We inspect harbour walls, dams and ship hulls, and clients now ask us to look deeper and bring small things up. We need a small tethered underwater vehicle (ROV) with camera, lights, sonar and gripper, about 20 a year.

1. Depth: 600 m (60 bar), in sea and fresh water. Electronics dry to IP68.
2. Movement: controlled in every direction, including roll and pitch. It holds position nose-on or side-on to a current of one knot, with 30 m of free tether across the flow.
3. Lifting: 20 kg, weighed in water, hung under the vehicle, which should stay level.
4. Gripper: holds 2 kg and takes objects up to 60 mm across.
5. View: from 70 degrees up to 70 degrees down, with the gripper's jaws in sight. At least 2,500 lumens of its own light.
6. Sonar: our scanning head, 77 mm across and 84 mm high, 12 V and 5 W, fixed from below by four M3 screws at 20 x 51 mm. It needs a clear view ahead.
7. Supply: our console holds 400 V DC at the vehicle, for 3.1 kW in steady use and peaks of 12 A.
8. Tether: 600 m long, 13 mm thick, neutral in water, with two supply cores, an earth core, one data pair and an aramid strength member. We haul with up to 785 N, at 21 to 75 degrees above level. No pull may reach the electrical connection.
9. Power loss: it rises slowly by itself in the sea. Trim is adjusted without opening the vehicle.
10. Handling: under 25 kg, and within 900 x 650 x 350 mm with the tether unplugged.
11. Care: seals are checked before a dive with nothing taken apart, and water inside is reported.

Cost: a middle-priced professional tool.

The maker is a small machine builder with machining, sheet-metal, welding and assembly shops, and the usual suppliers of castings, mouldings, printed parts, forgings, rubber, surface treatment and circuit boards.

The designer's answer:

## What sea, current and tether ask

- At 600 m the sea presses with 6 MPa.
- One knot gives a dynamic pressure of 136 Pa. Side-on, a vehicle of 0.80 x 0.333 m, skids included, takes about 36.2 N. The tether takes 136 x 1.2 x 0.013 x 30 = 63.6 N. Together that is about 100 N.
- The payload weighs 196 N.
- The tether pulls with 785 N. At 75 degrees, 758 N of it is upward.

## How many thrusters, and which way they point

All candidates use the same 50 N thruster.

| Layout | Ahead / across | Lift | Verdict |
|---|---|---|---|
| 2 ahead, 2 across, 4 upright | 100 / 100 N | 200 N | nothing left side-on |
| 4 at 45 degrees, 2 upright | 141 / 141 N | 100 N | half the payload |
| 4 at 45 degrees, 4 upright | 141 / 141 N | 200 N | chosen |

The level four give surge, sway and yaw; the upright four give heave, roll and pitch. The payload eye sits in the keel at x = 13, midway between the upright pairs, so the load rises level. Left- and right-handed propellers cancel each other's torque in heave and yaw. Straight ahead or sideways the level four leave up to 4 x 0.5 x 0.71 = 1.4 N m of pitch or roll, which the upright four hold.

## A motor that lives in water

A dry motor would need eight rotating seals against 60 bar. I flood the motor instead. Its potted stator sits on a printed base, and the rotor's 5 mm shaft runs in water-lubricated PPS bushes.

Through a 78 mm throat with a 40 mm hub, 50 N means a jet of √(50 / (1025 x 0.00352)) = 3.7 m/s, or 93 W. The shaft gives 0.5 N m at 3,500 rpm, or 183 W, and the motor is rated at 350 W. Half the shaft power must therefore reach the jet: plausible, but to be tested. The bell carries thrust one way and a collar the other, each at 50 N / 75 mm² = 0.7 MPa.

## One dry tube behind a dome

Separate camera and electronics housings would double the large end seals and add a wet camera lead. One tube, 130 mm outside, 118 inside and 380 long, holds the electronics, with the camera in the dome at its front.

In 6061 it is stressed to 2 x 6 x 65² / (65² − 59.5²) = 74 MPa at the seal seats, and its elastic buckling pressure, 2.6 E (t/D)^2.5 / (L/D − 0.45 √(t/D)), is about 29 MPa. Clear acrylic of the same wall would buckle at about 1.3 MPa, so only the bought dome is acrylic.

The rear cap carries 16 tapped ports in 16 mm of metal. Plate bending gives 1.24 x 6 x (52.5 / 16)² = 80 MPa, and roughly double at a hole's edge.

Inside the dome a micro servo tilts the camera. About 30 g at 20 mm needs 0.006 N m; the servo is rated at 0.06.

## Getting the heat into the sea

Converters and speed controllers lie on an aluminium saddle, which a wedge presses against the tube through two gap pads. For an estimated 200 W the pads cost 200 x 0.0008 / (3 x 0.0153) = 3.5 K. The whole path is estimated at 15 K.

Two 2.1 kW converters each feed four thrusters through a fuse board. Either one keeps video and control alive.

## A frame for the tether's pull

The pull goes by a strop and shackle to a tail bar across two 8 mm side rails. The electrical whip stays slack.

- Tail bar tongue: 785 N x 40 mm / 256 mm³ = 123 MPa.
- Rail alone, at its slot behind the rear cradle: 379 N x 160 mm / 219 mm³ = 277 MPa, which is yield.
- With a web on edge under each rail, the web alone carries 379 N x 109 mm / 432 mm³ = 96 MPa where its depth falls to 18 mm.

Acetal cradles with rubber liners hold the tube between the rails.

## Standing on deck

On the gripper's clamp alone the vehicle would rock back onto its rear rings and could trap a hand. Two plastic skids hold it level, with 20 mm of air under that clamp. They reach from x = −150 to 114, and the centre of gravity lies between, near −40 by a rough count. They stay 19 mm outside the upright thrusters' jets and end 3 mm ahead of the tail that comes off for service.

Each skid's two legs are screwed from below to posts of the lower shell, which bear on the rail. Dragged sideways on one skid, with friction of 0.4, the front leg takes 146 / 172 of the 82 N, as the centre of gravity lies near it: 70 N x 109 mm / 370 mm³ = 21 MPa. The same drag pulls at the leg's one M4 insert with about 70 x 109 / 8 = 950 N. Its hold in PA12 and a hard set-down are to be tested; if it pulls out, the legs need wider feet.

## Closing the jaws against the sea

An M8 screw pushes a 6 mm rod through two O-rings. The sea pushes back with 170 N. The motor is cut off at 0.39 N m, above its rated 0.18 but only for moments. With friction of 0.13 the screw gives 0.39 N m / 0.74 mm = 527 N. After the sea and some 45 N of seal friction, about 310 N remains, or 310 x 19.5 / 62 = 97 N at the shut tips. The screw holds without a brake.

At 600 m each link pushes sideways with about 285 N, and in shallow water with more. Acetal shoes in the yoke's windows keep that load off the rod. The 17 mm stroke takes 13.6 turns, or 1.8 s at 450 rpm.

## Floating level

Rigid foam of 400 kg/m³ fills the flooded shell, most of it high up, and stainless discs hang low. A full count with foam, leads and skids gives about 20.9 kg against 20.8 litres, which leaves 0.4 kg of lift in the sea. The discs come off through openings in the belly.

## Pieces, materials and processes

At 20 a year no mould pays for itself.

| Pieces | Material | Process and what it asks |
|---|---|---|
| Shell, beam block | PA12, painted | sintered; shell parted at x = 117 to fit a 380 mm powder bed |
| Pods | red PA12 | sintered solid, so no hollow collapses |
| Nozzles, bases, cones, propellers, glands, tray, skids, small mounts | PA12 | sintered; bush seats reamed |
| Tube, cap, flange, dome ring, lamp and gripper bodies, rotor bells | 6061-T6 | turned, anodised |
| Heat saddle, jaw yoke | 6061-T6 | milled |
| Rails, webs, tail bar, keel, gripper beam | 6061-T6 plate, 8 and 10 mm | laser-cut, drilled, tapped |
| Tether post, wedge, wedge post, saddle bracket | 6061-T6 | sawn from stock |
| Shafts, collars, lead screw, rod, pins | 316 | turned |
| Crosshead; trim discs | 316 | sawn; laser-cut |
| Drive nut; jaw links | phosphor bronze | turned; laser-cut |
| Cradles, jaws, shoes | acetal | milled |
| Cradle liners | EPDM | cut from sheet |
| Buoyancy blocks | rigid foam | milled |
| Fuse and control boards | FR4 | made and soldered |

Bought parts include the dome, motors, bushes, converters, speed controllers, computer, autopilot, modem, servo, camera, connectors, anodes and fasteners.

## Leads

Twelve leads and the tether's pigtail plug into the rear cap. The front ones run aft under the hull from glands low on the cheeks; the rear thrusters' leads enter through glands in the tail. Each gland is two halves screwed shut on its leads, so slack can be drawn in, clear of the propellers, before closing.

## Building and opening it

1. Build thrusters, lamps and gripper; mould on their plugs; fill the pods.
2. Bolt saddle and boards to the rear cap, slide the tube over them, close the dome end, and tighten the wedge through the key port.
3. Clamp the hull in the frame; add foam, front shell, front pods, gripper and skids.
4. Mate the front leads' plugs, fit the lower tail, mate the rear thrusters' plugs through it, then fit the upper tail and rear pods and shut the glands.

For service the rear pods, the tail with its foam and the tail bar come off, the leads are unplugged, the earth strap is unscrewed and the wedge is slackened. With the four rear hull screws out, two screws jack the cap out with the electronics on it. Flanks, skids and front pods stay.

## Check against the brief

1. **Depth, IP68:** to be tested. The stresses in tube and cap leave room, but a pressure test must prove cap, lamp windows and seals.
2. **Movement:** all six motions are driven, met. Holding against the current is 141 N against 100 N on paper; to be tested, because two of the four level thrusters always run in reverse. Side-on, the tether also drags at the tail, so holding the heading takes about 95 of the rear pair's 100 N. If a pull test shows less thrust in reverse than that needs, the level four must get stronger motors too. Diagonally only 100 N is available.
3. **20 kg:** missed. 200 N against 196 N is no margin, and the upright thrusters lift with water entering at the tail-cone end. These four need a stronger motor, or a larger propeller set further out to clear the rails, sized by a pull test in that direction; they will draw more power.
4. **Gripper:** 67 mm opening against 60, met. Holding 2 kg is missed: wide open I expect 40 N, and 2 x 0.25 x 40 = 20 N only just equals the weight. The jaws need rubber pads, keyed in because acetal hardly takes glue. The key has to be worked out, as it cuts into fingers that thin to about 4 mm two thirds of the way along; the pads' wet grip is to be tested. At 3 mm each they leave 67 − 6 = 61 mm.
5. **View and light:** upward met, as the line of sight clears the dome ring and its screws to 80 degrees, with 70 asked. Downward only partly met: the jaws are in sight, but from about 35 degrees the gripper covers part of the picture. Can you work with that, or should the gripper move to one side, where it upsets the trim? The two lamps' LEDs give 3,000 lumens; what is left behind reflector and window is to be measured, and below 2,500 the lamps need brighter LEDs.
6. **Sonar:** met, on the port front pod. Four M3 screws at 20 x 51 mm hold it from below; its head starts 106 mm above the hull's axis, and nothing ahead rises above 93 mm.
7. **Supply:** 3.1 kW and 10.8 A at peak by ratings; to be measured. That leaves nothing in steady use for the stronger upright thrusters, so the autopilot caps the throttles together: the whole vehicle stays within 3.1 kW in steady use and 12 A at peaks, and each converter within its 2.1 kW. The caps are set from the measured currents.
8. **Tether:** missed. Tail bar, rails and webs hold by calculation, but a steep pull also tilts the shackle on its upright pin, and the whip's slack must be checked in every direction of pull. The tail bar needs an upright lug that takes the pin crosswise, so that the shackle follows the pull up and down; the lug's strength, under a sideways pull too, has to be worked out. The tether itself isn't quite neutral: it weighs 127 g/m and displaces 133 g/m in fresh water and 136 in the sea, so its jacket must be made a little heavier.
9. **Rising:** to be confirmed in a tank. In fresh water it starts 0.1 kg heavy, and discs must come off. The changes still open add weight in water, so foam and discs must be worked out again to keep the 0.4 kg of lift in the sea. Trim without opening the vehicle is met, as the discs hang outside the hull.
10. **Handling:** 796 x 552 x 333 mm on its skids against 900 x 650 x 350, met. About 21 kg before the changes still open, to be weighed.
11. **Care:** met for the main hull, whose vent plug is reached through a tail hatch and whose bilge has a leak probe. Missed for lamps and gripper, which have neither a test port nor a probe. Each needs a vacuum test plug and a leak probe wired through its lead, and may have to grow for them, the gripper only forward, since trim discs come off just above its rear end.
12. **Cost:** not costed; parts and hours have to be priced for 20 a year before release.

Two smaller points are open as well. The belly clears the gripper beam by only 0.3 mm, which paint and the scatter of sintering can use up, so its recess there must be cut deeper. The gearmotor's steel shaft in a stainless screw would corrode if water got in, which the gripper's leak probe has to report.

The model that follows doesn't yet have the stronger upright thrusters, the jaws' pads, the tail bar's lug, the heavier tether jacket, the belly's deeper recess, the test plugs and probes of lamps and gripper, or the foam and discs to match. All of them must be built in before we release a vehicle; only the gripper's place waits for your answer.

design.py (build123d, millimetres) builds the pieces and their assembly, and ends with product, the parts list, where each made piece names the folder of its shop programs. Its other words: bodies: what moves as one, the first standing still; joins: how the copies of a body hold; joints: a tree, each at 0 in the pose drawn; stops: copies that meet at the end of a range; loops: pins that close a linkage; couples: gears, screws, belts and cables; cables: drawn only; order: each copy with the way it comes from, and how far; show: about six seconds of the product at work; slack: loose by nature, but captive; carries: the load of its use; yearly: how many are made in a year; spec: the ratings, loads, sizes and flows of such a product; drives: what moves each axis; tools: tool points with their payload; balances: it walks, flies, swims or balances. Part 1 of 5:

FILE: design.py
"""Tethered observation ROV: eight thrusters, a tilting camera in a dome, two lamps, a sonar and a gripper."""

import math
from bisect import bisect
from functools import cache
from itertools import accumulate

from build123d import *


# The vehicle's own frame: nose to -x, starboard +y, z = 0 on the hull's axis. Pairs are given for starboard.
LIFT = 189  # the hull's axis above the floor, on which the skids stand
SIDES = (1, -1)
PRINT_GAP = 0.3
CLEAR = {2: 2.4, 2.5: 2.9, 3: 3.4, 4: 4.5, 5: 5.5}  # clearance holes
PITCH = {2: 0.4, 2.5: 0.45, 3: 0.5, 4: 0.7, 5: 0.8, 6: 1, 8: 1.25, 10: 1.5, 14: 2}
TAP_DRILL = {2: 1.6, 2.5: 2.05, 3: 2.5, 4: 3.3, 5: 4.2, 8: 6.8, 10: 8.5, 14: 12}
PILOT = {2: 1.6, 2.2: 1.7, 2.5: 2, 2.9: 2.3}  # for thread-forming screws
INSERT_D, INSERT_L, INSERT_HOLE_L = 5, 8, 12  # the stock M4 insert is made for a hole of this size; its knurl is left out
EDGE = 0.5  # lead-in chamfers
M3_SINK_D = 6.8
COATED_FIT = 0.15  # play of a wet fit, of which the hard anodising takes up 0.08

# Shell. Rows: x, half width, fullness, then crown and wing height above the parting, and the same below it
SHELL_ROWS = [
    (-261, 88, 2.0, 88, 88, 88, 88),
    (-240, 103, 2.1, 99, 97, 101, 99),
    (-210, 119, 2.2, 110, 102, 110, 100),
    (-170, 138, 2.5, 119, 86, 115, 80),
    (-110, 178, 3.6, 124, 58, 116, 50),
    (-50, 200, 4.6, 123, 50, 113, 42),
    (10, 204, 5.0, 119, 48, 108, 40),
    (70, 200, 4.6, 110, 45, 101, 39),
    (136, 172, 4.0, 93, 42, 92, 39),
    (190, 142, 3.6, 74, 40, 78, 39),
    (235, 123, 3.6, 55, 38, 52, 35),
    (262, 112, 3.6, 39, 30, 33, 27),
    (274, 104, 3.6, 25, 21, 21, 19),
    (280, 96, 3.6, 11, 10, 10, 9),
]
HUMP_Y = 150  # where back and belly run out into the wing
WALL, FOAM_GAP = 3, 0.5
SPINE_Y, SPINE_RISE, SEAM, BELLY_SINK = 40, 3.5, 1.2, 1  # the belly has a raised band like the spine, whose edges run into the skin
TAIL_SEAM_X, JOINT_GAP = 117, 0.4  # the powder bed takes 380 at most
SPINE_STRAPS, STRAP_LAP = [(-242, -228), (100, 114)], 8  # reach under the flanks and hold the arches of foam down
FLANK_POSTS = [(-236, 84, 37), (-160, 106, 37), (-66, 100, 37), (106, 86, 37), (-17, 168, 22), (56, 149, 22)]  # x, y, height of the screw's seat
TAIL_POSTS = [(135, 84, -22), (210, 84, -22)]  # screwed from below
SKID_SPOTS = [(x, s * y) for s in SIDES for x, y, _ in FLANK_POSTS[2:4]]  # the skids' legs stand under these posts
SKID, SKID_T, SKID_LEG_D, SKID_TOP, SKID_GRIP = [(-150, 74), (112, 74), (112, 97), (-70, 111), (-150, 90)], 10, 16, -80, 8  # the runner from above: clear of the lifting jets and of the tail
POST_D, WELL_D = 13, 8.5
KNOB_D, KNOB_H, KNOB_SEAT, KNOB_SCREW = 14, 16, 108, 40
CHEEK = [(-162, -55), (-162, -113), (-114, -113), (-45, -68), (-45, -55)]  # x, z
CHEEK_Y = 88
LEAD_D, THIN_LEAD_D, LEAD_BEND, LEAD_SQUEEZE = 6, 5, 3.4, 0.8  # thrusters; lamps, sonar and gripper; a bend's radius in diameters; how much narrower each grip is than its lead
GLAND_X, GLAND_Z, GLAND_SIZE, GLAND_PORT = -138, -98, (48, 30, 24), (33, 16)  # a plug passes the port beside four leads
GLAND_LEADS, TAIL_GLAND_LEADS, GROOVE_PITCH = (THIN_LEAD_D, LEAD_D, THIN_LEAD_D, LEAD_D, THIN_LEAD_D), (LEAD_D, LEAD_D), 6.5  # each gland's two halves are screwed shut on its leads
GLAND_GAP, GLAND_CORNER, GLAND_PITCH, GLAND_SEAT, GLAND_CLAMP_EDGE, GLAND_CLAMP_SEAT = 0.8, 6, 22, 3.5, 4.5, 8
VENT_HATCH_X, VENT_HATCH = 165, (50, 44)  # a hand reaches the vent plug through it
TAIL_PORT_AT, TAIL_PORT_TILT, TAIL_PORT, TAIL_GLAND_SIZE, TAIL_PAD_T = (180, 93, -53), (27, 9), (22, 16), (32, 30, 12), 7  # for the rear thrusters' leads

# Pods
RING_D, RING_L, RING_EDGE = 111, 42, 2.5
VECTOR_ANGLE = 45
FRONT_H, FRONT_V, REAR_V, REAR_H = (-254, 170), (-110, 161), (136, 161), (293, 179)  # thruster centres
FRONT_ROOT_Y, FRONT_ROOT_X, FRONT_ROOT_H = 110, (-224, -188), 94
REAR_ROOT_Y, REAR_ROOT_X, REAR_ROOT_H = 112, (196, 232), 76
ROOT_T, ROOT_CORNER, TAB_Y, TAB_T, FRONT_TAB_X, REAR_TAB_X = 10, 11, 196, 10, -35, 51
FRONT_WEB_IN = [(FRONT_ROOT_X[1], 120), (-158, 137)]
FRONT_WEB_OUT = [(-150, 199), (-178, 167), (-206, 152)]
REAR_WEB_IN = [(170, 120), (REAR_ROOT_X[0], REAR_ROOT_Y)]
REAR_WEB_OUT = [(176, 199), (210, 168), (250, 162)]
REAR_ARM, REAR_ARM_H, REAR_ARM_BLEND = 112, 46, 40
FRONT_POD_SCREWS = [(-205, FRONT_ROOT_Y, 36), (-205, FRONT_ROOT_Y, -36), (-44, TAB_Y, 9)]
REAR_POD_SCREWS = [(207, REAR_ROOT_Y, 29), (207, REAR_ROOT_Y, -29), (60, TAB_Y, -9)]
POD_GRIP, BOSS_D, BOSS_L = 6, 11, 13
LAMP_Y, SOCKET_D, SOCKET_X = 243, 56, (-316, -298)
LAMP_ARM = [(-280, 196, 45, 36, 80), (-294, 210, 32, 35, 63), (-303, 226, 12, 24, 57), (-307, 243, 0, 17, 55)]  # x, y, heading, thickness, height
PAD_ROWS = [(36, 82, 36, 8), (46, 66, 43, 14), (53, 56, 59, 20), (60, 54, 63, 21)]  # z, width, length along the thruster, corner
PAD_Z, SONAR_SCREWS, SONAR_SEAT = PAD_ROWS[-1][0], (20, 51), 53
FORK_Y, FORK_W, FORK_Z, FORK_X, FORK_GAP_D, FORK_TIP = 165, 56, -78, (-274, -236), 38, 3.5  # takes a second lamp
SONAR_LEAD_HOLE, SONAR_LEAD_D = (-180, 146), 16  # the lead's plug passes it
SONAR_D, SONAR_BASE_D, SONAR_BAND, SONAR_H = 77, 68, (39, 46), 84

# Thruster: z runs from nose cone to tail cone
DUCT_D, DUCT_L, THROAT_D, HUB_D = 97, 46, 78, 40
PROP_D, PROP_PITCH, BLADES, BLADE_Z, BLADE_EDGE = 76, 76, 3, -1, 1  # about 50 N at 3500 rpm
BLADE_ROWS = [(18, 30, 3.4), (25, 38, 2.8), (32, 40, 2.2), (39, 32, 1.8)]  # radius, chord, thickness
TAIL_CONE_Z, NOSE_CONE_Z, STRUT_T, STRUT_Z = (17, 47), (-26, -68), 3, (13, 22)
BASE_Z, REGISTER_D, REGISTER_H, ARM_T = (-26, -17), 35, 1.5, 4
FOOT_R, FOOT_W, FOOT_Z = (36.5, 45), 7, (-23, -14)
ARM_SCREW_R, ARM_SCREW_Z = 48.2, -18.5
MOUNT_PITCH, MOUNT_SEAT_R = 19, 52
STEM_D, STEM_TOP, STATOR_D, STATOR_Z = 11, 4, 29, (-15, 2)
BUSH_BORE, BUSH_D, BUSH_L, BUSH_FLANGE, BUSH_T = 5, 7, 5, 11, 1
ROTOR_D, ROTOR_BORE, ROTOR_Z, MAGNET_BORE, MAGNET_L, POLES, SLOTS = 35, 32.6, (-15, 9.5), 30, 15, 12, 9
END_PLAY = 0.1
BELL_Z = STEM_TOP + BUSH_T + END_PLAY
BELL_L, BELL_PCD, FLUSH_D = 7, 19, 5
BELL_SPIGOT_D, BELL_SPIGOT_L = ROTOR_BORE - 0.06, ROTOR_Z[1] - BELL_Z
CUP_Z = (-16, BELL_Z + BELL_L + 3)
SHAFT_L, SHAFT_D, SHAFT_PRESS_D, SHAFT_FLAT, SHAFT_FLAT_Z = 46, BUSH_BORE - 0.08, BUSH_BORE + 0.06, 2, (1.5, 6.5)  # knurled where it is pressed
SHAFT_Z = BELL_Z + BELL_L - SHAFT_L
COLLAR_D, COLLAR_L, COLLAR_SCREW_ANGLE = 12, 6, 180  # the key comes in opposite the lead
COLLAR_Z = BASE_Z[0] - BUSH_T - END_PLAY - COLLAR_L
NOSE_SCREW_R, NOSE_SEAT_Z, LEAD_R, LEAD_TURN_Z, LEAD_TURN = 13, -32, 11, -33, 45
LEAD_WAY, TONGUE_R, TONGUE_L = LEAD_D + 1, 17, 7  # the nose screws pinch the lead between a tongue on the base and the floor of its bend in the cone

# Pressure hull
TUBE_X, TUBE_L, TUBE_D, TUBE_BORE = -250, 380, 130, 118
SEAT_D, SEAT_L, MOUTH_D, MOUTH_L, LEAD_IN_L = 119, 30, 121, 8.3, 2.8
SPIGOT_D, SPIGOT_L, SPIGOT_STEP_D, SPIGOT_STEP_L = SEAT_D - COATED_FIT, 28, MOUTH_D - 0.2, 8
HULL_SEAL, GROOVE_D, GROOVE_W, GROOVES = (113, 3.5), 113.5, 4.8, (12, 19.5)  # the ring is drawn stretched on its groove
HULL_SCREW_AT, HULL_SCREW_ANGLES, HULL_SCREW_TAP = 4.5, (54, 126, 234, 306), (6.3, 7.3)
HULL_WASHER = (3.2, 6, 0.4)  # serrated: the screws earth tube and flange to the rear cap
FLANGE_D, FLANGE_T, FLANGE_BORE = 164, 12, 100
DOME_R, DOME_T, DOME_RIM_D, DOME_RIM_T = 60, 8, 133, 5
DOME_SEAL_D, DOME_CORD, DOME_GROOVE_W, DOME_GROOVE_H = 114, 3, 4, 2.3
DOME_RING_T, DOME_RING_BORE, DOME_PCD, DOME_SCREWS, DOME_SCREW_SINK, DOME_SINK_D = 10, 122, 144, 9, 2.5, 9
DOME_X = TUBE_X - FLANGE_T
CAP_D, CAP_LIP, CAP_T, CAP_BORE, JACK_R = 134, 6, 16, 105, 63  # two tail screws in the lip's M4 holes jack the cap out of the tube
CAP_FLOOR = CAP_LIP - CAP_T
CAP_FLOOR_X = TUBE_X + TUBE_L + CAP_FLOOR
OUTER_R, INNER_R = 46, 23  # the ports are tapped, and far enough apart for a socket wrench
PORTS = {"front starboard": (OUTER_R, 342), "front starboard lift": (OUTER_R, 306), "front port": (OUTER_R, 198), "front port lift": (OUTER_R, 234),
         "starboard lamp": (INNER_R, 342), "port lamp": (INNER_R, 198), "gripper": (INNER_R, 54), "sonar": (INNER_R, 126),
         "rear starboard": (OUTER_R, 18), "rear starboard lift": (OUTER_R, 54), "rear port": (OUTER_R, 162), "rear port lift": (OUTER_R, 126),
         "depth": (0, 0), "vent": (OUTER_R, 270), "key": (OUTER_R, 90), "tether": (INNER_R, 270)}  # radius, angle from starboard
FRONT_LEADS, LEADS = 8, 12  # so many of the ports, from the first on, take a plug
PORT_THREAD, TETHER_THREAD = 10, 14
BULKHEADS = {PORT_THREAD: (16.5, 14, 12), TETHER_THREAD: (22, 19, 16)}  # flange, flats, barrel
BULKHEAD_STEM, BULKHEAD_HEAD, BARREL_L, PLUGS = 14, 8, 12, {PORT_THREAD: (15, 36), TETHER_THREAD: (20, 44)}  # a plug's diameter, and its end above the cap
PENETRATOR_FLATS, PENETRATOR_HEAD, PENETRATOR_STEM = 16, 14, 22
EARTH_AT, BOND_AT, EARTH_TAP, EARTH_WASHER_T, LUG_T, LUG_REACH, LUG_H = (30, 90), (30, 18), (8.5, 10), 0.6, 0.8, 6.5, 13  # inside and outside the cap

# Electronics. Converters and speed controllers lie in heat paste on a saddle, which a wedge presses onto the hull's wall with 900 N
SADDLE_X, SADDLE_W, SADDLE_R, SADDLE_TOP, BILGE_W, BILGE_TOP = (-146, 90), 84, 58.2, -39, 24, -46
SADDLE_PAD_T, SADDLE_PAD_ANGLES, SADDLE_PAD_END = 1, (13, 45), 2  # squeezed to 0.8; 200 W warm the saddle 15 K over the water
SADDLE_TAPS, SADDLE_EARTH = {3: (8.5, 9.5), 4: (9.5, 11)}, (78, 0)
BRACKET, BRACKET_W, BRACKET_Z, BRACKET_TAP = (30, 15, 3), 43, -44, (8.2, 9.5)  # an angle, by which the rear cap carries the saddle and draws it out: 2.3 N m, 44 MPa
SADDLE_TAIL_X, BRACKET_SADDLE_AT, BRACKET_CAP_AT, PROBE_WAY, PROBE_WAY_D, GROMMET = 101, (96, 16), (13, -35), (108, 6), 8, (5, 11, 1.5)  # bore, lips and their thickness
WEDGE_X, WEDGE_POST, WEDGE_POST_PITCH, WEDGE_POST_TAP, WEDGE_SLOT, WEDGE_L = -14.5, (25, 12), 14, (11, 13), 15, 20  # its screw is turned through the cap's key port
WEDGE_Z = PORTS["key"][0]
WEDGE_D, WEDGE_POST_H = TUBE_BORE - 2 * WEDGE_Z, TUBE_BORE / 2 - 2 - SADDLE_TOP - WEDGE_POST[0] / 2
CONVERTER_AT, CONVERTER_SIZE, CONVERTER_PITCH, CONVERTER_EAR = (33.5, 24), (111, 36, 12), 80, 5
ESC_AT, ESC_XS, ESC_SIZE, ESC_BAR, ESC_FRAME, ESC_SCREW_XS = (-84, 21), (-33, -13, 13, 33), (17, 32, 7), (99, 14, 13), (37, 4), (-46, 0, 46)
ESC_PAD, ESC_PAD_ROOM = (14, 14, 3), 2
TRAY_X, TRAY_W, TRAY_Z, TRAY_RIM, TRAY_POSTS, TRAY_POST_D, TRAY_POST_FOOT = (-215, 90), 108, (-8, -5), (2, 5), (112, 44), 11, 4
EAR_Y, EAR_Z, EAR_W, EAR_T, EAR_TAP = 36, 2, 10, 4, (8.5, 10)  # these steady the tray's rear end on the cap
WIRE_SLOT_X, WIRE_SLOT, SIGNAL_SLOT_AT, SIGNAL_SLOT = 53, (60, 12), (-194, 31), (26, 5)
BOARD_Z, BOARD_T, BOARD_HOLE, BOARD_MARGIN, BOARD_CORNER = 3, 1.6, 3.2, 4, 2
FUSE_BOARD, CONTROL_BOARD, MODULE = (110, 46), (70, 96), (36, 44)
COMPUTER, COMPUTER_HOLES, COMPUTER_HOLE_D = (85, 56), (58, 49, 10), 2.75  # the Raspberry Pi's format: pitches, and how far the holes lie off the middle
JACK_X, JACKS = -44.5, [(-17.75, 21, 16, 13.5), (1, 17, 14, 15.5), (19, 17, 14, 15.5)]  # Ethernet and two pairs of USB, facing forward: y, length, width, height
FUSE_INLET, FUSE_AUX, FUSE_XS, FUSE_Y, OUTLET_Y = (44, 7.5), (-16, -18), (-23, -9, 5, 19), -4, 15
CONTROL_PLUGS = {"port lamp": (28, -31), "port supply": (28, -21), "gripper": (28, -11), "leak": (28, 0), "starboard supply": (28, 11), "starboard lamp": (28, 21), "depth": (28, 32),
                 "servo": (-28, -30), "sonar": (-28, -18.5), "computer": (-28, -7), "modem": (-28, 12), "autopilot": (-28, 26)}
XH_PITCH = 2.5  # JST XH plugs: a lamp's has two ways, the gripper's three with its wires in the outer ones, the sonar's and the modem's four
FUSE_AT, CONTROL_AT, COMPUTER_AT, AUTOPILOT_AT, MODEM_AT = (31, 30), (-63, 0), (-144.5, -20), (-165, 31), (-121, 31)

# Camera head, about the dome's centre
MOUNT_RING, MOUNT_X, MOUNT_BAR_H = (92, 72), (26, 29), 20
MOUNT_LUG, MOUNT_FOOT, MOUNT_FOOT_AT = 6, (14, 100, 4), (-208, 45)  # four lugs centre the ring in the flange's bore
SERVO_Y, SERVO_CHEEK_T, PIVOT_CHEEK_Y, PIVOT_D, PIVOT_L = -27.8, 5.5, (17, 22), 6, 3
SERVO_CASE, SERVO_EARS, SERVO_EAR_T, SERVO_UP, SERVO_DOWN = (22.8, 12.2), 32.3, 2.5, 6.8, 15.9
SERVO_MID, SERVO_PITCH, SERVO_COLLAR, SPLINE_D, SPLINE_TOP, SPLINE_HOLE = -5.3, 27.8, (11.6, 4), 4.8, 13.8, 4.7
CRADLE_EAR_Y, CRADLE_PLATE_X, CAMERA_X, CAMERA_W, CAMERA_PITCH, LENS_D, LENS_L = (12, 16.7), (5, 8), 12, 32, 28, 14, 28
TILT = 90

# Chassis
RAIL_T, RAIL_CORNER = 8, 4
RAIL = [(-245, 68), (-245, 92), (-228, 101), (-178, 101), (-168, 114), (-153, 114), (-140, 100), (-80, 100), (-50, 125), (-32, 177), (0, 177), (65, 157), (80, 114), (110, 101.5), (160, 101.5), (220, 104), (260, 104), (260, 68)]
RAIL_WINDOW = [(-52, 84), (-20, 154), (-2, 161), (47, 141), (70, 84)]
RAIL_SLOTS, RAIL_SLOT = [(-166, 83), (172, 80)], (56, 13)
WEB = [(-58, 13), (70, 32), (105, 32), (201, 18), (232, 18), (252, 14)]  # x and depth. It stands on edge under each rail, and carries the tether's lift past the rear cradle at under 100 MPa
WEB_Y, WEB_SCREW_XS, WEB_TAP = 97.5, (-53, 86, 228, 246), (9.2, 10.5)
CRADLE_XS, CRADLE_T, CRADLE_R, CRADLE_CROWN, CRADLE_EAR, CRADLE_BOLT_Y = (-208, 86), 20, 80, 78, (93, 18), 87
LINER_T, LINER_ANGLE, LINER_SQUEEZE, WASHER = 2, 170, 0.3, (5.3, 10, 1)
CRADLE_BORE_R = TUBE_D / 2 + LINER_T - LINER_SQUEEZE
KEEL_X, KEEL_W, KEEL_T, KEEL_SCREW_Y = (-218, 96), 40, 10, 10
KEEL_Z = -CRADLE_CROWN - KEEL_T
WEIGHT_D, WEIGHT_T, WELL_GAP = 44, 6, 1
KEEL_WEIGHTS, WING_WEIGHT_AT, WING_WEIGHTS = {-92: 4, 56: 0}, (22, 160), (2, 0)  # x and count for 0.4 kg of lift in the sea; those under the starboard wing balance the sonar
LONG_STUD, SHORT_STUD = 50, 35  # bolts, locked in keel and rails from above; a lock nut holds up to five discs on the long one and three on the others
EYE_X, EYE_D, EYE_L, EYE_COLLAR, EYE_RING, EYE_H = (FRONT_V[0] + REAR_V[0]) / 2, 8, 13, (20, 6), (36, 20), 36  # DIN 580, amid the four lifting thrusters
ANODE, KEEL_ANODE_X, BAR_ANODE_Y = (5.5, 32, 12), -40, 48
TAIL_BAR_X, TAIL_BAR_SIZE, TAIL_BAR_SCREWS, TAIL_BAR_NOTCH = 241, (36, 176), (18, 158), (-4, 14)
TAIL_BAR_TOP = RAIL_T / 2 + RAIL_T
TOW_X, TOW_W, TOW_HOLE, TOW_FILLET = 290, 24, 6.5, 8
SHACKLE_D, SHACKLE_GAP, SHACKLE_EYE, SHACKLE_L, STROP_D = 6, 12, (12, 7), 18, 3
TETHER_POST, TETHER_POST_H, TETHER_LEAN, TETHER_POST_PITCH = (30, 50), 27, 15, 36
TETHER_D, WHIP_D, PIGTAIL_D, BOOT = 13, 10, 8, (11.5, 9, 20)  # the boot's diameters and length; it passes the post's thread
TETHER_X, TETHER_STEM, TETHER_TAP, TETHER_POST_TAP = TAIL_BAR_X + 4, (TETHER_THREAD, 16), 20, (14, 16)
PIGTAIL_SLOT, POST_BOND = 9, (16, 20)  # the pigtail is laid in from the front; y and z of the earth strap
SLEEVE_D, SLEEVE_Z, SPLICE_D, SPLICE_L = 35, (12, 84), 16, 100
FOAM_X, FOAM_WAIST, FOAM_WING, FOAM_RELIEF, FOAM_INNER_Y, FOAM_HOLE = (-196, 75.5), 98, (-48, 188), 14, 66, 15
BOSS_RELIEF_Y, WEB_SLOT = TAB_Y - BOSS_L - 2 + FOAM_RELIEF, (RAIL_T + 2 * FOAM_GAP, max(depth for _, depth in WEB) + FOAM_GAP)
ARCH_FOAM_XS, ARCH_FOAM_T, ARCH_FOAM_Y, ARCH_FOAM_H = (96.5, -238.5), 20, 77, (62.5, 91.5)  # height at its sides and in its middle
TAIL_FOAM_X, TAIL_FOAM_ARCHES = (117, 222.5), [(138, 68), (200, 55), (222.5, 42)]  # end and radius of the room for the rear cap, its plugs and the earth strap
STERN_FOAM_X, STERN_FOAM_Y, ANODE_ROOM, PIGTAIL_ROOM = (217, 266), WEB_Y - RAIL_T / 2 - FOAM_GAP, (134, 11), (232, 22, 26)  # width and depth; end, width and depth

# Lamp
LAMP_D, LAMP_HEAD_L, LAMP_SHANK_D, LAMP_L, LAMP_FINS, LAMP_FIN = 42, 17, 35.8, 53, (10.5, 13.5), (40, 1.5)
BEZEL_T, BEZEL_BORE, BEZEL_PCD, BEZEL_TAP = 4, 23, 35, (5, 6)
WINDOW_D, WINDOW_T, LAMP_BORE, LAMP_FLOOR, LAMP_WIRE_D, LAMP_TAP = 27, 5, 22, 17, 5, (25, 28)
LED_SCREW_R, LED_TAP, LAMP_WIRE_AT, LED_PAD, LED_PAD_Y = 8.7, (4.5, 5.5), (-7.5, 0), (2.5, 2.5, 0.5), 5  # the lead comes in below the axis, so that the emitter lies on solid metal
SMALL_CORD, SMALL_GROOVE_H, SMALL_GROOVE_W, WINDOW_SEAL_D = 1.5, 1.15, 2, 26.5

# Gripper: z forward from the jaws' pivots
GRIP_AT = (-388, 16, -146)
JAW_PIVOT, JAW_CRANK, LINK_L, LINK_W, LINK_T, STROKE = 12, (15, -13), 25, 8, 3, 17  # crank and link would lie straight at 19.4 of stroke
JAW_H, FINGER_H, FINGER_GAP, FINGER_ROOT, JAW_PIN_D, LINK_PIN_D, RUNNING = 23.6, 5.6, 6.4, 20, 5, 4, 0.05
LINK_PIN_L, PIN_END, PIN_PLAY = 20, 2, 0.15
E_CLIPS = {4: (3.2, 7, 0.6), 5: (4, 9, 0.7)}  # DIN 6799 by the pin's size: groove, outside, thickness
JAW_HUB_R, CRANK_R, JAW_FILLET, LINK_GAP, LINK_ROOT = 6.5, 5, 4.5, 3.4, -8
JAW_BACK, JAW_GRIP = [(19, -14), (18, 22), (-15, 62)], [(-15, 55), (6, 27), (-5, 4)]  # arcs, from the pivot
ROD_PIN_X, CROSSHEAD, CROSSHEAD_NOSE, CROSSHEAD_SLOT, CROSSHEAD_TAP = 5, (18, 10, 16.5), 4.5, 9.5, (8, 9.5)  # both links lie in its middle plane
LINK_REACH = JAW_PIVOT + JAW_CRANK[0] - ROD_PIN_X
ROD_PIN_Z = JAW_CRANK[1] - math.sqrt(LINK_L**2 - LINK_REACH**2)
CROSSHEAD_Z = ROD_PIN_Z + CROSSHEAD_NOSE - CROSSHEAD[2]
YOKE_Z, YOKE_W, YOKE_H, YOKE_GAP, YOKE_BASE, YOKE_PITCH = (-64.5, 7), 36, 32, 24, 10, 23
SHOE, SHOE_CORNER, WINDOW_PLAY, WINDOW_END = (18, 16, (YOKE_H - CROSSHEAD[1]) / 2), 4.5, 0.2, 1.5  # a shoe in each cheek's window takes the side load of one jaw, 285 N, off the rod
OPEN_BUFFER = (7, 11, 3)  # lies in the yoke's root; when the crosshead has squeezed it by 0.6, metal meets metal with the jaws at 41 degrees, 16 short of the dead centre
YOKE_CORNER, YOKE_FILLET, YOKE_SINK, YOKE_SINK_D, YOKE_TAP, BODY_SCREW_TAP = 6, 5.5, 4.5, 7.5, (8, 9.5), (7.2, 8.2)
BODY_D, BODY_BORE, BODY_SEAT_D, BODY_L, BODY_LIP = 36, 29, 31, 197, 4
BODY_MOUTH_D, BODY_MOUTH_L, BODY_LEAD_IN = 32.2, 7.5, 2.5  # the O-ring passes the screw holes without touching them
PLUG_D, PLUG_STEP_D = BODY_SEAT_D - COATED_FIT, BODY_MOUTH_D - COATED_FIT
BODY_SEAL, BODY_GROOVE_D, BODY_GROOVE_W, BODY_GROOVE_AT, BODY_SCREW_AT, BODY_SCREW_SINK, BODY_SINK_D = (27.5, 2), 27.9, 2.7, 11.5, 4.5, 0.3, 5.7
NOSE_D, GUIDE_L, GUIDE_WALL, GUIDE_BORE, ROD_SEALS, ROD_SEAL_D = 12, 87, 17, 18, (-4, -10), 5.5
NOSE_L = round(CROSSHEAD_Z - STROKE - OPEN_BUFFER[2] - YOKE_Z[0], 1)
ROD_BUSH, ROD_BORE, ROD_TAIL, ROD_CROSS_D, ROD_END, ROD_RUN_OUT, ROD_CONE = (6, 8, 8), 6.2, 10, 3.1, (5, 6.5), 0.5, (5, 2)  # the cone leads the rod into its seals
ROD_D = ROD_BUSH[0] - 0.04
NUT_D, NUT_L, NUT_TAP, NUT_SCREW_AT, BUFFER = GUIDE_BORE - COATED_FIT, 38, (28, 30), 6, (8.4, 17, 2)  # screw and nut run in PTFE grease
NUT_FRONT = YOKE_Z[0] - GUIDE_WALL - BUFFER[2]
ROD_L = CROSSHEAD_Z - NUT_FRONT
GUIDE_SCREW_D, GUIDE_SLOT_W, OVERRUN = 3, 5.8, 1.2
BEARING = (8, 22, 7)  # 608
GUIDE_END = YOKE_Z[0] - GUIDE_L
SPINDLE_D, SPINDLE_L, SPINDLE_HUB, SPINDLE_BORE, SPINDLE_SOCKET, SPINDLE_SCREW_AT = 8, 39, (12, 17), 6.02, 14, 9.5
MOTOR_PLATE_L, MOTOR_PLATE_BORE, DOWEL_R, DOWEL_D, DOWEL_HOLE, MOTOR_SINK, MOTOR_SINK_D, KEY_HOLE_D = 20, 14, 13.2, 2, 5, 4, 6, 4
MOTOR_Z = GUIDE_END - MOTOR_PLATE_L
MOTOR_D, MOTOR_GEAR_L, MOTOR_CAN_L, MOTOR_BOSS, MOTOR_PCD, MOTOR_SHAFT, MOTOR_FLAT = 28, 27, 38, (16, 2), 22, (6, 16), 2.5
BODY_Z = YOKE_Z[0] - BODY_LIP
END_CAP_L = 18
CLAMP = [(-33, 22), (10, 22), (23, 9), (23, -10), (10, -23), (-18, -23), (-33, -8)]  # about the gripper's axis
CLAMP_X, CLAMP_L, CLAMP_SLIT, CLAMP_SCREW_Y, CLAMP_PITCH, CLAMP_SEAT = -262, 40, 2, -25, 20, -10
BEAM_X, BEAM_W, BEAM_T, BEAM_SLOT = (-280, -122), 30, 10, (-215, 60, 16)
BEAM_Z = GRIP_AT[2] + CLAMP[0][1]
BLOCK_X, BLOCK_L, BLOCK_PITCH = -152, 60, 36

LOW = (Align.CENTER, Align.CENTER, Align.MIN)
HIGH = (Align.CENTER, Align.CENTER, Align.MAX)
X, Y, Z = Vector(1, 0, 0), Vector(0, 1, 0), Vector(0, 0, 1)


def on(at, z, x=None):
    """A place whose z axis points along z."""
    return Plane(origin=at, z_dir=z, x_dir=x).location


def polar(radius, angle):
    return radius * math.cos(math.radians(angle)), radius * math.sin(math.radians(angle))


def radial(radius, angle, z):
    """A place on a round piece that looks away from its axis."""
    return on((*polar(radius, angle), z), (*polar(1, angle), 0), Z)


def corners(pitch_x, pitch_y, x=0, y=0):
    return [(x + i * pitch_x / 2, y + j * pitch_y / 2) for i in SIDES for j in SIDES]


def board_holes(size, at=(0, 0)):
    return corners(size[0] - 2 * BOARD_MARGIN, size[1] - 2 * BOARD_MARGIN, *at)


def half_section(points):
    """The section of a round piece, from (diameter, z) points."""
    return Face(Wire.make_polygon([(d / 2, 0, z) for d, z in points]))


def slab(x, y, z, mode=Mode.ADD):
    """A block between two values on each axis."""
    with Locations((sum(x) / 2, sum(y) / 2, sum(z) / 2)):
        Box(abs(x[1] - x[0]), abs(y[1] - y[0]), abs(z[1] - z[0]), mode=mode)


def sink(d, depth):
    """A flat-bottomed hole, down from each current place."""
    Cylinder(d / 2, depth, align=HIGH, mode=Mode.SUBTRACT)


def clear_above(d, height):
    """Room for a screw's head and its driver, up from each current place."""
    Cylinder(d / 2, height, align=LOW, mode=Mode.SUBTRACT)


def tapped(d, thread, drilled):
    sink(d, thread)
    sink(TAP_DRILL[d], drilled)


def countersunk(d, head, depth):
    """The seat of a countersunk screw whose top lies on each current place."""
    Cone(0, head / 2, head / 2, align=HIGH, mode=Mode.SUBTRACT)
    clear_above(head, 1)
    sink(CLEAR[d], depth)


def groove(outer, inner, z, width):
    """A ring-shaped cut from z upward."""
    revolve(half_section([(inner, z), (outer, z), (outer, z + width), (inner, z + width)]), Axis.Z, mode=Mode.SUBTRACT)


def thruster_frames(side):
    """Front, front lifting, rear lifting and rear thruster of one side."""
    c, s = polar(1, VECTOR_ANGLE)
    spot = lambda p: (p[0], side * p[1], 0)
    return [on(spot(FRONT_H), (-c, -side * s, 0), (s, -side * c, -1)), on(spot(FRONT_V), Z, -side * Y), on(spot(REAR_V), Z, -side * Y), on(spot(REAR_H), (c, -side * s, 0), -Z)]


def level_frame(place):
    """A horizontal thruster's frame with its y axis upright."""
    return Plane(origin=place.position, z_dir=place.z_axis.direction, x_dir=Z.cross(place.z_axis.direction))


MOUNT_SEATS = [radial(MOUNT_SEAT_R, 0, s * MOUNT_PITCH / 2) for s in SIDES]
TETHER_TOP = on((TETHER_X, 0, TAIL_BAR_TOP + TETHER_POST_H - (TETHER_X - TAIL_BAR_X) * math.tan(math.radians(TETHER_LEAN))), Z.rotate(Axis.Y, TETHER_LEAN), Y)
WING_STATIONS = [(WING_WEIGHT_AT[0], s * WING_WEIGHT_AT[1]) for s in SIDES]
GLANDS = [on((GLAND_X, s * CHEEK_Y, GLAND_Z), s * Y, X) for s in SIDES]
TAIL_GLANDS = [Pos(TAIL_PORT_AT[0], s * TAIL_PORT_AT[1], TAIL_PORT_AT[2]) * Rot(180 + s * TAIL_PORT_TILT[0], TAIL_PORT_TILT[1], 0) for s in SIDES]
GLAND_SCREWS = [(0, s * GLAND_PITCH / 2) for s in SIDES]


# ---------------------------------------------------------------- shell and pods

def smooth(rows, count):
    """Rows at even steps, on curves that pass through the given ones without overshoot."""
    steps = [math.hypot(b[0] - a[0], max(abs(v - u) for u, v in zip(a[1:4], b[1:4]))) for a, b in zip(rows, rows[1:])]
    rates = [[(v - u) / h for u, v in zip(a, b)] for a, b, h in zip(rows, rows[1:], steps)]
    slopes = [rates[0], *([2 * p * q / (p + q) if p * q > 0 else 0 for p, q in zip(a, b)] for a, b in zip(rates, rates[1:])), rates[-1]]
    starts, out = [0, *accumulate(steps)], []
    for i in range(count):
        s = i * starts[-1] / (count - 1)
        k = min(bisect(starts, s), len(steps)) - 1
        t, h = (s - starts[k]) / steps[k], steps[k]
        out.append([(1 + 2 * t) * (1 - t) ** 2 * a + t * (1 - t) ** 2 * h * p + t * t * (3 - 2 * t) * b + t * t * (t - 1) * h * q for a, b, p, q in zip(rows[k], rows[k + 1], slopes[k], slopes[k + 1])])
    return out


def section(x, half, full, crown, wing, up, base):
    """One half of the outline across the shell: a rounded wing with a hump on it."""
    fine = []
    for k in range(401):
        c, s = math.cos(k * math.pi / 400), math.sin(k * math.pi / 400) if 0 < k < 400 else 0
        y = half * math.copysign(abs(c) ** (2 / full), c)
        hump = max(1 - (y / HUMP_Y) ** 2, 0) ** 2
        fine.append(Vector(x, y, up * (base + (wing - base + (crown - wing) * hump) * s ** (2 / full))))
    run = [0, *accumulate((b - a).length for a, b in zip(fine, fine[1:]))]
    spots = [(bisect(run, s := run[-1] * k / 20) - 1, s) for k in range(1, 20)]
    points = [fine[0], *(fine[i] + (fine[i + 1] - fine[i]) * ((s - run[i]) / (run[i + 1] - run[i])) for i, s in spots), fine[-1]]
    ways = [Z * (way * up * run[-1] / 20) for way in SIDES]
    return Wire([Edge.make_spline(points, ways, parameters=list(range(21)), scale=False), Edge.make_line(points[-1], points[0])])


@cache
def skin(up, inset=0):
    """The shell's body above (up = 1) or below the parting; with an inset, the room that far inside it."""
    rows = [(r[0], r[1], *(r[3:5] if up > 0 else r[5:7]), r[2]) for r in SHELL_ROWS]
    if inset:
        near = [(rows[max(k - 1, 0)], rows[min(k + 1, len(rows) - 1)]) for k in range(len(rows))]
        rows = [(r[0], *(r[i] - inset * math.hypot(1, (b[i] - a[i]) / (b[0] - a[0]), 0.5 * (i > 1)) for i in (1, 2, 3)), r[4]) for r, (a, b) in zip(rows, near)]
        rows = [(rows[0][0] - 0.5, *rows[0][1:]), *rows[1:-1]]
    return Solid.make_loft([section(x, half, full, crown, wing, up, -1 if inset else 0) for x, half, crown, wing, full in smooth(rows, 34)])


def band_section(x, half, crown, wing, full, up, sunk):
    """Back or belly between two creases: raised, with round shoulders, and running out toward nose and tail."""
    edge, nose = SPINE_Y - SEAM / 2, SHELL_ROWS[0][0]
    rise = (SPINE_RISE + sunk) * max(1 - (2 * (x - nose) / (TAIL_SEAM_X - nose) - 1) ** 6, 0)
    ys = [edge * math.sin(k * math.pi / 18) / math.sin(8 * math.pi / 18) for k in range(-8, 9)]
    back = [(wing + (crown - wing) * (1 - (y / HUMP_Y) ** 2) ** 2) * (1 - abs(y / half) ** full) ** (1 / full) for y in ys]
    points = [Vector(x, y, up * (z - sunk + rise * (1 - (y / edge) ** 12))) for y, z in zip(ys, back)]
    return Wire([Edge.make_spline(points, parameters=ys), *Wire.make_polygon([points[-1], (x, edge, up * 50), (x, -edge, up * 50), points[0]], close=False).edges()])


def band(up, sunk=0):
    rows = smooth([(r[0], r[1], *(r[3:5] if up > 0 else r[5:7]), r[2]) for r in SHELL_ROWS], 34)
    return Solid.make_loft([band_section(*row, up, sunk) for row in rows if row[0] < REAR_V[0] + 20])


def pod_notches(grow=0):
    """What the pods take out of the shell, seen from above."""
    far, r = 300, RING_D / 2 + PRINT_GAP
    with BuildSketch() as plan:
        with Locations(FRONT_V, REAR_V):
            Circle(r)
        Polygon((-far, FRONT_ROOT_Y), (FRONT_ROOT_X[1] + PRINT_GAP, FRONT_ROOT_Y), *[(x + PRINT_GAP, y - PRINT_GAP) for x, y in FRONT_WEB_IN], FRONT_V, (FRONT_V[0] + r, FRONT_V[1]),
                (FRONT_V[0] + r, TAB_Y), (FRONT_TAB_X + PRINT_GAP, TAB_Y), (FRONT_TAB_X + PRINT_GAP, far), (-far, far), align=None)
        Polygon((REAR_TAB_X - PRINT_GAP, far), (REAR_TAB_X - PRINT_GAP, TAB_Y), (REAR_V[0] - r, TAB_Y), (REAR_V[0] - r, REAR_V[1]), REAR_V, *[(x - 1, y) for x, y in REAR_WEB_IN],
                (far, REAR_ROOT_Y), (far, far), align=None)
        if grow:
            offset(amount=grow, kind=Kind.INTERSECTION)
        mirror(about=Plane.XZ)
    return plan.sketch


def cheek_outline(inset=0):
    with BuildSketch(Plane.XZ) as side:
        Polygon(*CHEEK, align=None)
        fillet(side.vertices().group_by(Axis.Y)[0], 6)
        if inset:
            offset(amount=-inset)
    return side.sketch


@cache
def shell(up):
    """The whole upper or lower shell, before it is parted into its pieces."""
    rail, far = up * RAIL_T / 2, 150
    posts = [(x, s * y, seat) for x, y, seat in FLANK_POSTS + TAIL_POSTS for s in SIDES]
    bosses = [on((x, s * y, z), s * Y) for x, y, z in FRONT_POD_SCREWS + REAR_POD_SCREWS for s in SIDES if z * up > 0]
    with BuildPart() as room:
        add(skin(up, WALL))
        if up < 0:
            extrude(cheek_outline(WALL), CHEEK_Y - 2 * WALL, both=True)
        extrude(pod_notches(WALL), far, both=True, mode=Mode.SUBTRACT)
        with Locations(*[on((x, y, rail), up * Z) for x, y, _ in posts]):
            clear_above(POST_D, far)
        with Locations(*bosses):
            sink(BOSS_D, BOSS_L)
    with BuildPart() as body:
        add(skin(up))
        if up < 0:
            add(band(up, BELLY_SINK))
            extrude(cheek_outline(), CHEEK_Y, both=True)
            with Locations(*[(x, y, SKID_TOP) for x, y in SKID_SPOTS]):
                Cylinder(SKID_LEG_D / 2, 30, align=LOW)
        with Locations(*[b for b in bosses if abs(b.position.Y) == REAR_ROOT_Y]):
            Cylinder(BOSS_D / 2 + 1, 2 * BOSS_L)
        add(room.part, mode=Mode.SUBTRACT)
        extrude(pod_notches(), far, both=True, mode=Mode.SUBTRACT)
        with Locations(*[on((x, y, seat), up * Z) for x, y, seat in posts if seat * up > 0]):
            clear_above(WELL_D, far)
            sink(CLEAR[4], 40)
        with Locations(*[on((x, y, rail), -up * Z) for x, y, seat in posts if seat * up < 0]):
            sink(INSERT_D, INSERT_HOLE_L)
        with Locations(*bosses):
            sink(INSERT_D, INSERT_L + 2)
        if up < 0:
            with Locations(*[on((x, y, SKID_TOP), -Z) for x, y in SKID_SPOTS]):
                sink(INSERT_D, INSERT_HOLE_L)
    return body.part


def lead_ports(frames, size, depth):
    """The opening under each gland, and the pilot holes of its two screws."""
    with Locations(*frames):
        with BuildPart(mode=Mode.PRIVATE) as opening:
            with BuildSketch():
                RectangleRounded(*size, 4)
                with Locations(*GLAND_SCREWS):
                    Circle(PILOT[2.9] / 2)
            extrude(amount=-depth)
        add(opening.part, mode=Mode.SUBTRACT)


def flank(up, inner_y):
    with BuildPart() as piece:
        add(shell(up))
        slab((-300, TAIL_SEAM_X - JOINT_GAP), (inner_y, 300), (-200, 200), Mode.INTERSECT)
    return piece.part


@cache
def make_upper_flank_starboard():
    return flank(1, SPINE_Y + SEAM / 2)


def make_upper_flank_port():
    return mirror(make_upper_flank_starboard(), Plane.XZ)


@cache
def make_lower_flank_starboard():
    with BuildPart() as piece:
        add(flank(-1, JOINT_GAP / 2))
        slab((BLOCK_X - BLOCK_L / 2 - 1, BLOCK_X + BLOCK_L / 2 + 1), (-1, BEAM_W / 2 + 1), (KEEL_Z, -150), Mode.SUBTRACT)
        slab(BEAM_X, (-1, BEAM_W / 2 + 1), (BEAM_Z + BEAM_T + PRINT_GAP, -150), Mode.SUBTRACT)
        with BuildSketch(Plane.XY.offset(-RAIL_T)):  # openings for weights, eye and anode, which also flood the shell
            with Locations((sum(KEEL_WEIGHTS) / 2, 0)):
                SlotCenterToCenter(max(KEEL_WEIGHTS) - min(KEEL_WEIGHTS), WEIGHT_D + 2 * WELL_GAP)
            with Locations(WING_WEIGHT_AT):
                Circle(WEIGHT_D / 2 + WELL_GAP)
        extrude(amount=-150, mode=Mode.SUBTRACT)
        lead_ports(GLANDS[:1], GLAND_PORT, 2 * WALL + 1)
    return piece.part


def make_lower_flank_port():
    return mirror(make_lower_flank_starboard(), Plane.XZ)


def make_spine():
    edge = SPINE_Y - SEAM / 2
    with BuildPart() as room:
        add(skin(1, WALL))
        with Locations((CRADLE_XS[1], 0, CRADLE_CROWN)):
            clear_above(KNOB_D + 2 * WALL, 150)
    with BuildPart() as straps:
        for x in SPINE_STRAPS:
            slab(x, (-edge - STRAP_LAP, edge + STRAP_LAP), (50, 150))
        add(skin(1, WALL + PRINT_GAP), mode=Mode.INTERSECT)
    with BuildPart() as roots:
        for x in SPINE_STRAPS:
            slab((x[0] + 1, x[1] - 1), (1 - edge, edge - 1), (50, 150))
        add(skin(1, WALL / 2), mode=Mode.INTERSECT)
        add(straps.part)
        add(skin(1, 2 * WALL), mode=Mode.SUBTRACT)
    with BuildPart() as piece:
        add(band(1))
        slab((TAIL_SEAM_X - JOINT_GAP, 300), (-300, 300), (0, 200), Mode.SUBTRACT)
        add(room.part, mode=Mode.SUBTRACT)
        add(roots.part)
        with Locations((CRADLE_XS[1], 0, KNOB_SEAT - 3)):
            Cylinder(KNOB_D / 2 + 2, 3, align=LOW)
        with Locations((CRADLE_XS[1], 0, KNOB_SEAT)):
            clear_above(KNOB_D + 1, 10)
            sink(CLEAR[5], KNOB_SCREW)
    return piece.part


def make_upper_tail():
    with BuildPart() as piece:
        add(shell(1))
        slab((TAIL_SEAM_X, 300), (-300, 300), (-200, 200), Mode.INTERSECT)
        with Locations(TETHER_TOP):
            Cylinder(SLEEVE_D / 2 + 3, 60, mode=Mode.SUBTRACT)
        slab((TAIL_BAR_X, 300), (-TOW_W / 2 - 1, TOW_W / 2 + 1), (-1, TAIL_BAR_TOP + 1), Mode.SUBTRACT)
    return piece.part


def make_lower_tail():
    with BuildPart() as piece:
        add(shell(-1))
        slab((TAIL_SEAM_X, 300), (-300, 300), (-200, 200), Mode.INTERSECT)
        with BuildSketch(*[Plane(frame) for frame in TAIL_GLANDS]):
            RectangleRounded(*TAIL_GLAND_SIZE[:2], GLAND_CORNER)
        extrude(amount=-TAIL_PAD_T)
        lead_ports(TAIL_GLANDS, TAIL_PORT, TAIL_PAD_T)
        with BuildSketch(Plane.XY.offset(-20)):
            with Locations((VENT_HATCH_X, 0)):
                RectangleRounded(*VENT_HATCH, 12)
        extrude(amount=-80, mode=Mode.SUBTRACT)
    return piece.part


def grooves(leads):
    """Where a row of leads lies in its gland."""
    return [(k - (len(leads) - 1) / 2) * GROOVE_PITCH for k in range(len(leads))]


def clamp_seat(size):
    return on((size[0] / 2 - GLAND_CLAMP_EDGE, GLAND_CLAMP_SEAT, size[2] / 2), Y)


def gland_half(size, leads):
    """Two of these, one turned round, are drawn together on the leads by a screw each, and then screwed to the shell."""
    length, height, depth = size
    with BuildPart() as half:
        with BuildSketch():
            RectangleRounded(length, height, GLAND_CORNER)
        extrude(amount=depth)
        fillet(half.edges().group_by(Axis.Z)[-1], 1.2)
        split(bisect_by=Plane((0, GLAND_GAP / 2, 0), z_dir=Y))
        for x, d in zip(grooves(leads), leads):
            with Locations((x, 0, depth)):
                sink(d - LEAD_SQUEEZE, depth)
        with Locations((*GLAND_SCREWS[0], GLAND_SEAT)):
            clear_above(6, depth)
            Box(6, height, depth, align=(Align.CENTER, Align.MIN, Align.MIN), mode=Mode.SUBTRACT)
            sink(CLEAR[3], GLAND_SEAT)
        with Locations(clamp_seat(size)):
            clear_above(6, height)
            sink(CLEAR[3], height)
        with Locations(Rot(0, 0, 180) * clamp_seat(size)):
            sink(PILOT[2.9], height)
    return half.part


def make_lead_gland():
    return gland_half(GLAND_SIZE, GLAND_LEADS)


def make_tail_gland():
    return gland_half(TAIL_GLAND_SIZE, TAIL_GLAND_LEADS)


def ring_seats(frames):
    """Bores each ring of a pod for its thruster and the two screws that hold it."""
    with Locations(*frames):
        Cylinder(DUCT_D / 2 + PRINT_GAP / 2, 150, mode=Mode.SUBTRACT)
    for end in SIDES:
        with Locations(*[f * on((0, 0, end * (RING_L / 2 - 1)), end * Z) for f in frames]):
            Cone(DUCT_D / 2, DUCT_D / 2 + 1, 1, align=LOW, mode=Mode.SUBTRACT)
    with Locations(*[f * seat for f in frames for seat in MOUNT_SEATS]):
        clear_above(6.2, 20)
        sink(CLEAR[3], 5)


def pod_screw_holes(screws):
    with Locations(*[on((x, y + POD_GRIP, z), Y) for x, y, z in screws]):
        clear_above(8, 14)
        sink(CLEAR[4], POD_GRIP)


def root_plate(x, y, height):
    with BuildPart() as plate:
        with BuildSketch(Plane.XZ.offset(-y)):
            with Locations((sum(x) / 2, 0)):
                RectangleRounded(x[1] - x[0], height, ROOT_CORNER)
        extrude(amount=-ROOT_T)
        fillet(plate.faces().sort_by(Axis.Y)[-1].edges(), RING_EDGE)
    return plate.part

def lifting_ring(centre, tab_x, web_in, web_out, root):
    """A lifting thruster's ring with its tab along the wing and its web toward the pod's root."""
    way = math.copysign(1, tab_x - centre[0])
    side_x, top = centre[0] + way * RING_D / 2, TAB_Y + TAB_T
    with BuildPart() as piece:
        with BuildSketch() as plan:
            with Locations(centre):
                Circle(RING_D / 2)
            with BuildLine():
                Polyline((centre[0] + way * 12, centre[1] + RING_D / 2 - 1.5), centre, (side_x, centre[1]), (side_x, TAB_Y), (tab_x, TAB_Y), (tab_x, top - 1))
                RadiusArc((tab_x, top - 1), (centre[0] + way * 12, centre[1] + RING_D / 2 - 1.5), way * 400)
            make_face()
            with BuildLine():
                ThreePointArc(*web_out)
                Polyline(web_out[-1], *root, *web_in, centre, web_out[0])
            make_face()
            fillet([v for v in plan.vertices() if v.Y > centre[1] + 20 and abs(v.X - centre[0]) < RING_D / 2 - 1], 30)
            fillet([v for v in plan.vertices() if abs(v.X - tab_x) < 0.01 and v.Y > TAB_Y + 1], 4)
        extrude(amount=RING_L / 2, both=True)
        fillet([e for f in piece.faces().filter_by(Axis.Z) for e in f.edges() if e.geom_type == GeomType.CIRCLE and e.center().Y > web_out[-1][1] - 5 and e.length < 150], RING_EDGE - 0.5)
    return piece.part


@cache
def make_front_pod_starboard():
    frames = thruster_frames(1)[:2]
    level = level_frame(frames[0])
    with BuildPart() as fork:
        with BuildSketch(Plane.YZ.offset(FORK_X[0])):
            with Locations((FORK_Y, FORK_Z)):
                Rectangle(FORK_W, 40, align=(Align.CENTER, Align.MIN))
                Circle(FORK_GAP_D / 2, mode=Mode.SUBTRACT)
        extrude(amount=FORK_X[1] - FORK_X[0])
        fillet(fork.edges().filter_by(Axis.X).group_by(Axis.Z)[0], FORK_TIP)
        with Locations(level):
            Box(200, 200, RING_L - 2 * RING_EDGE, mode=Mode.INTERSECT)
    with BuildPart() as pod:
        with Locations(frames[0]):
            Cylinder(RING_D / 2, RING_L)
        fillet(pod.edges().filter_by(GeomType.CIRCLE), RING_EDGE)
        with BuildPart():
            with Locations(on((SOCKET_X[0], LAMP_Y, 0), X)):
                socket = Cylinder(SOCKET_D / 2, SOCKET_X[1] - SOCKET_X[0], align=LOW)
            fillet(socket.edges().filter_by(GeomType.CIRCLE), RING_EDGE)
        for x, y, heading, thick, high in LAMP_ARM:
            with BuildSketch(Plane((x, y, 0), x_dir=Z, z_dir=Y.rotate(Axis.Z, heading))):
                RectangleRounded(high, thick, RING_EDGE + 0.5)
        loft()
        for z, *size in PAD_ROWS:
            with BuildSketch(Plane((*FRONT_H, z), x_dir=level.x_dir, z_dir=Z)):
                RectangleRounded(*size)
        loft()
        add(fork.part)
        add(lifting_ring(FRONT_V, FRONT_TAB_X, FRONT_WEB_IN, FRONT_WEB_OUT, [(-228, 132), (FRONT_ROOT_X[0] + 2, 116), (FRONT_ROOT_X[1], 116)]))
        add(root_plate(FRONT_ROOT_X, FRONT_ROOT_Y, FRONT_ROOT_H))
        ring_seats(frames)
        pod_screw_holes(FRONT_POD_SCREWS)
        with Locations(on((SOCKET_X[0], LAMP_Y, 0), -X)):
            sink(LAMP_SHANK_D + PRINT_GAP, LAMP_L)
        with Locations(on((sum(SOCKET_X) / 2, LAMP_Y, -SOCKET_D / 2), -Z)):
            sink(INSERT_D, 12)
        with Locations(*[level.location * on((a, SONAR_SEAT, b), -Y) for a, b in corners(*SONAR_SCREWS)]):
            clear_above(6, 10)
            sink(CLEAR[3], 10)
        with Locations(SONAR_LEAD_HOLE):
            Cylinder(SONAR_LEAD_D / 2, 2 * RING_L, mode=Mode.SUBTRACT)
    return pod.part


def make_front_pod_port():
    return mirror(make_front_pod_starboard(), Plane.XZ)


@cache
def make_rear_pod_starboard():
    frames = thruster_frames(1)[2:]
    with BuildPart() as pod:
        with BuildSketch(level_frame(frames[1])) as side:
            Circle(RING_D / 2)
            Rectangle(REAR_ARM, REAR_ARM_H, align=(Align.MAX, Align.CENTER))
            fillet([v for v in side.vertices() if 1 - REAR_ARM < v.X < 0], REAR_ARM_BLEND)
        extrude(amount=RING_L / 2, both=True)
        fillet([e for f in pod.faces().sort_by(SortBy.AREA)[-2:] for e in f.edges()], RING_EDGE)
        slab((100, 400), (0, REAR_ROOT_Y + 2), (-100, 100), Mode.SUBTRACT)
        add(lifting_ring(REAR_V, REAR_TAB_X, [(x, y + 1) for x, y in REAR_WEB_IN[::-1]], REAR_WEB_OUT, [(REAR_ROOT_X[1], REAR_ROOT_Y + 4)]))
        add(root_plate(REAR_ROOT_X, REAR_ROOT_Y, REAR_ROOT_H))
        ring_seats(frames)
        pod_screw_holes(REAR_POD_SCREWS)
    return pod.part


def make_rear_pod_port():
    return mirror(make_rear_pod_starboard(), Plane.XZ)


@cache
def make_skid_starboard():
    """A runner on two legs, each with a well for the screw that holds it to the shell."""
    legs = SKID_SPOTS[:2]
    with BuildPart() as skid:
        with BuildSketch(Plane.XY.offset(-LIFT)) as plan:
            Polygon(*SKID, align=None)
            fillet(plan.vertices(), 4)
        extrude(amount=SKID_T)
        with Locations(*[(x, y, -LIFT) for x, y in legs]):
            Cylinder(SKID_LEG_D / 2, LIFT + SKID_TOP, align=LOW)
        with Locations(*[on((x, y, SKID_TOP - SKID_GRIP), -Z) for x, y in legs]):
            clear_above(WELL_D, LIFT)
            sink(CLEAR[4], SKID_GRIP)
    return skid.part


def make_skid_port():
    return mirror(make_skid_starboard(), Plane.XZ)


def foam_plan(inner_y, up):
    """The starboard half of a foam block, or the whole block if inner_y is 0, seen from above; it clears the posts, the pods' bosses and the thrusters' notches."""
    (front, rear), (wing_x, wing_y) = FOAM_X, FOAM_WING
    with BuildSketch() as plan:
        Polygon((front, inner_y), (rear, inner_y), (rear, wing_y), (wing_x, wing_y), (wing_x, FOAM_WAIST), (front, FOAM_WAIST), align=None)
        with Locations((wing_x - FOAM_RELIEF, FOAM_WAIST), *[(x, BOSS_RELIEF_Y) for x, y, z in FRONT_POD_SCREWS + REAR_POD_SCREWS if y == TAB_Y and z * up > 0]):
            Circle(FOAM_RELIEF, mode=Mode.SUBTRACT)
        with Locations(*[p[:2] for p in FLANK_POSTS[-2:]], WING_WEIGHT_AT):
            Circle(FOAM_HOLE / 2, mode=Mode.SUBTRACT)
        if not inner_y:
            mirror(about=Plane.XZ)
    return plan.sketch


def make_upper_foam():  # rigid subsea foam, 400 kg/m3 for 600 m
    with BuildPart() as foam:
        extrude(foam_plan(0, 1).moved(Pos(0, 0, RAIL_T / 2)), 150, dir=Z)
        add(skin(1, WALL + FOAM_GAP), mode=Mode.INTERSECT)
        Cylinder(TUBE_D / 2 + FOAM_GAP, 2 * TUBE_L, rotation=(0, 90, 0), mode=Mode.SUBTRACT)
    return foam.part


@cache
def lower_foam_blank():
    with BuildPart() as foam:
        extrude(foam_plan(FOAM_INNER_Y, -1).moved(Pos(0, 0, -RAIL_T / 2)), 150, dir=-Z)
        with Locations(WING_WEIGHT_AT):
            sink(WEIGHT_D + 2 * WELL_GAP, 150)
        add(skin(-1, WALL + FOAM_GAP), mode=Mode.INTERSECT)
    return foam.part


@cache
def make_lower_foam_starboard():
    width, depth = WEB_SLOT
    with BuildPart() as foam:
        add(lower_foam_blank())
        slab((WEB[0][0], FOAM_X[1]), (WEB_Y - width / 2, WEB_Y + width / 2), (0, -RAIL_T / 2 - depth), Mode.SUBTRACT)
    return foam.part


def make_lower_foam_port():
    return mirror(make_lower_foam_starboard(), Plane.XZ)


def make_arch_foam():  # one lies behind the rear cradle and one ahead of the front one
    side, middle = ARCH_FOAM_H
    with BuildPart() as foam:
        with BuildSketch():
            with BuildLine():
                Polyline((-ARCH_FOAM_Y, side), (-ARCH_FOAM_Y, RAIL_T / 2), (ARCH_FOAM_Y, RAIL_T / 2), (ARCH_FOAM_Y, side))
                ThreePointArc((ARCH_FOAM_Y, side), (0, middle), (-ARCH_FOAM_Y, side))
            make_face()
            Circle(TUBE_D / 2 + FOAM_GAP, mode=Mode.SUBTRACT)
        extrude(amount=ARCH_FOAM_T, dir=Z)
    return foam.part


def make_rail_foam():  # fills a rail's window, between the upper and the lower block
    with BuildPart() as foam:
        with BuildSketch() as plan:
            Polygon(*RAIL_WINDOW[::-1], align=None)
            fillet(plan.vertices(), RAIL_CORNER)
            offset(amount=-FOAM_GAP)
        extrude(amount=RAIL_T)
    return foam.part


def make_tail_foam():  # lifts out once the upper tail is off
    with BuildPart() as foam:
        slab(TAIL_FOAM_X, (-FOAM_WAIST, FOAM_WAIST), (RAIL_T / 2, 150))
        with Locations(*[(x, s * y) for x, y, _ in TAIL_POSTS for s in SIDES]):
            clear_above(FOAM_HOLE, 150)
        add(skin(1, WALL + FOAM_GAP), mode=Mode.INTERSECT)
        for x, radius in TAIL_FOAM_ARCHES:
            with Locations(on((x, 0, 0), X, -Z)):
                sink(2 * radius, x - TAIL_FOAM_X[0])
    return foam.part
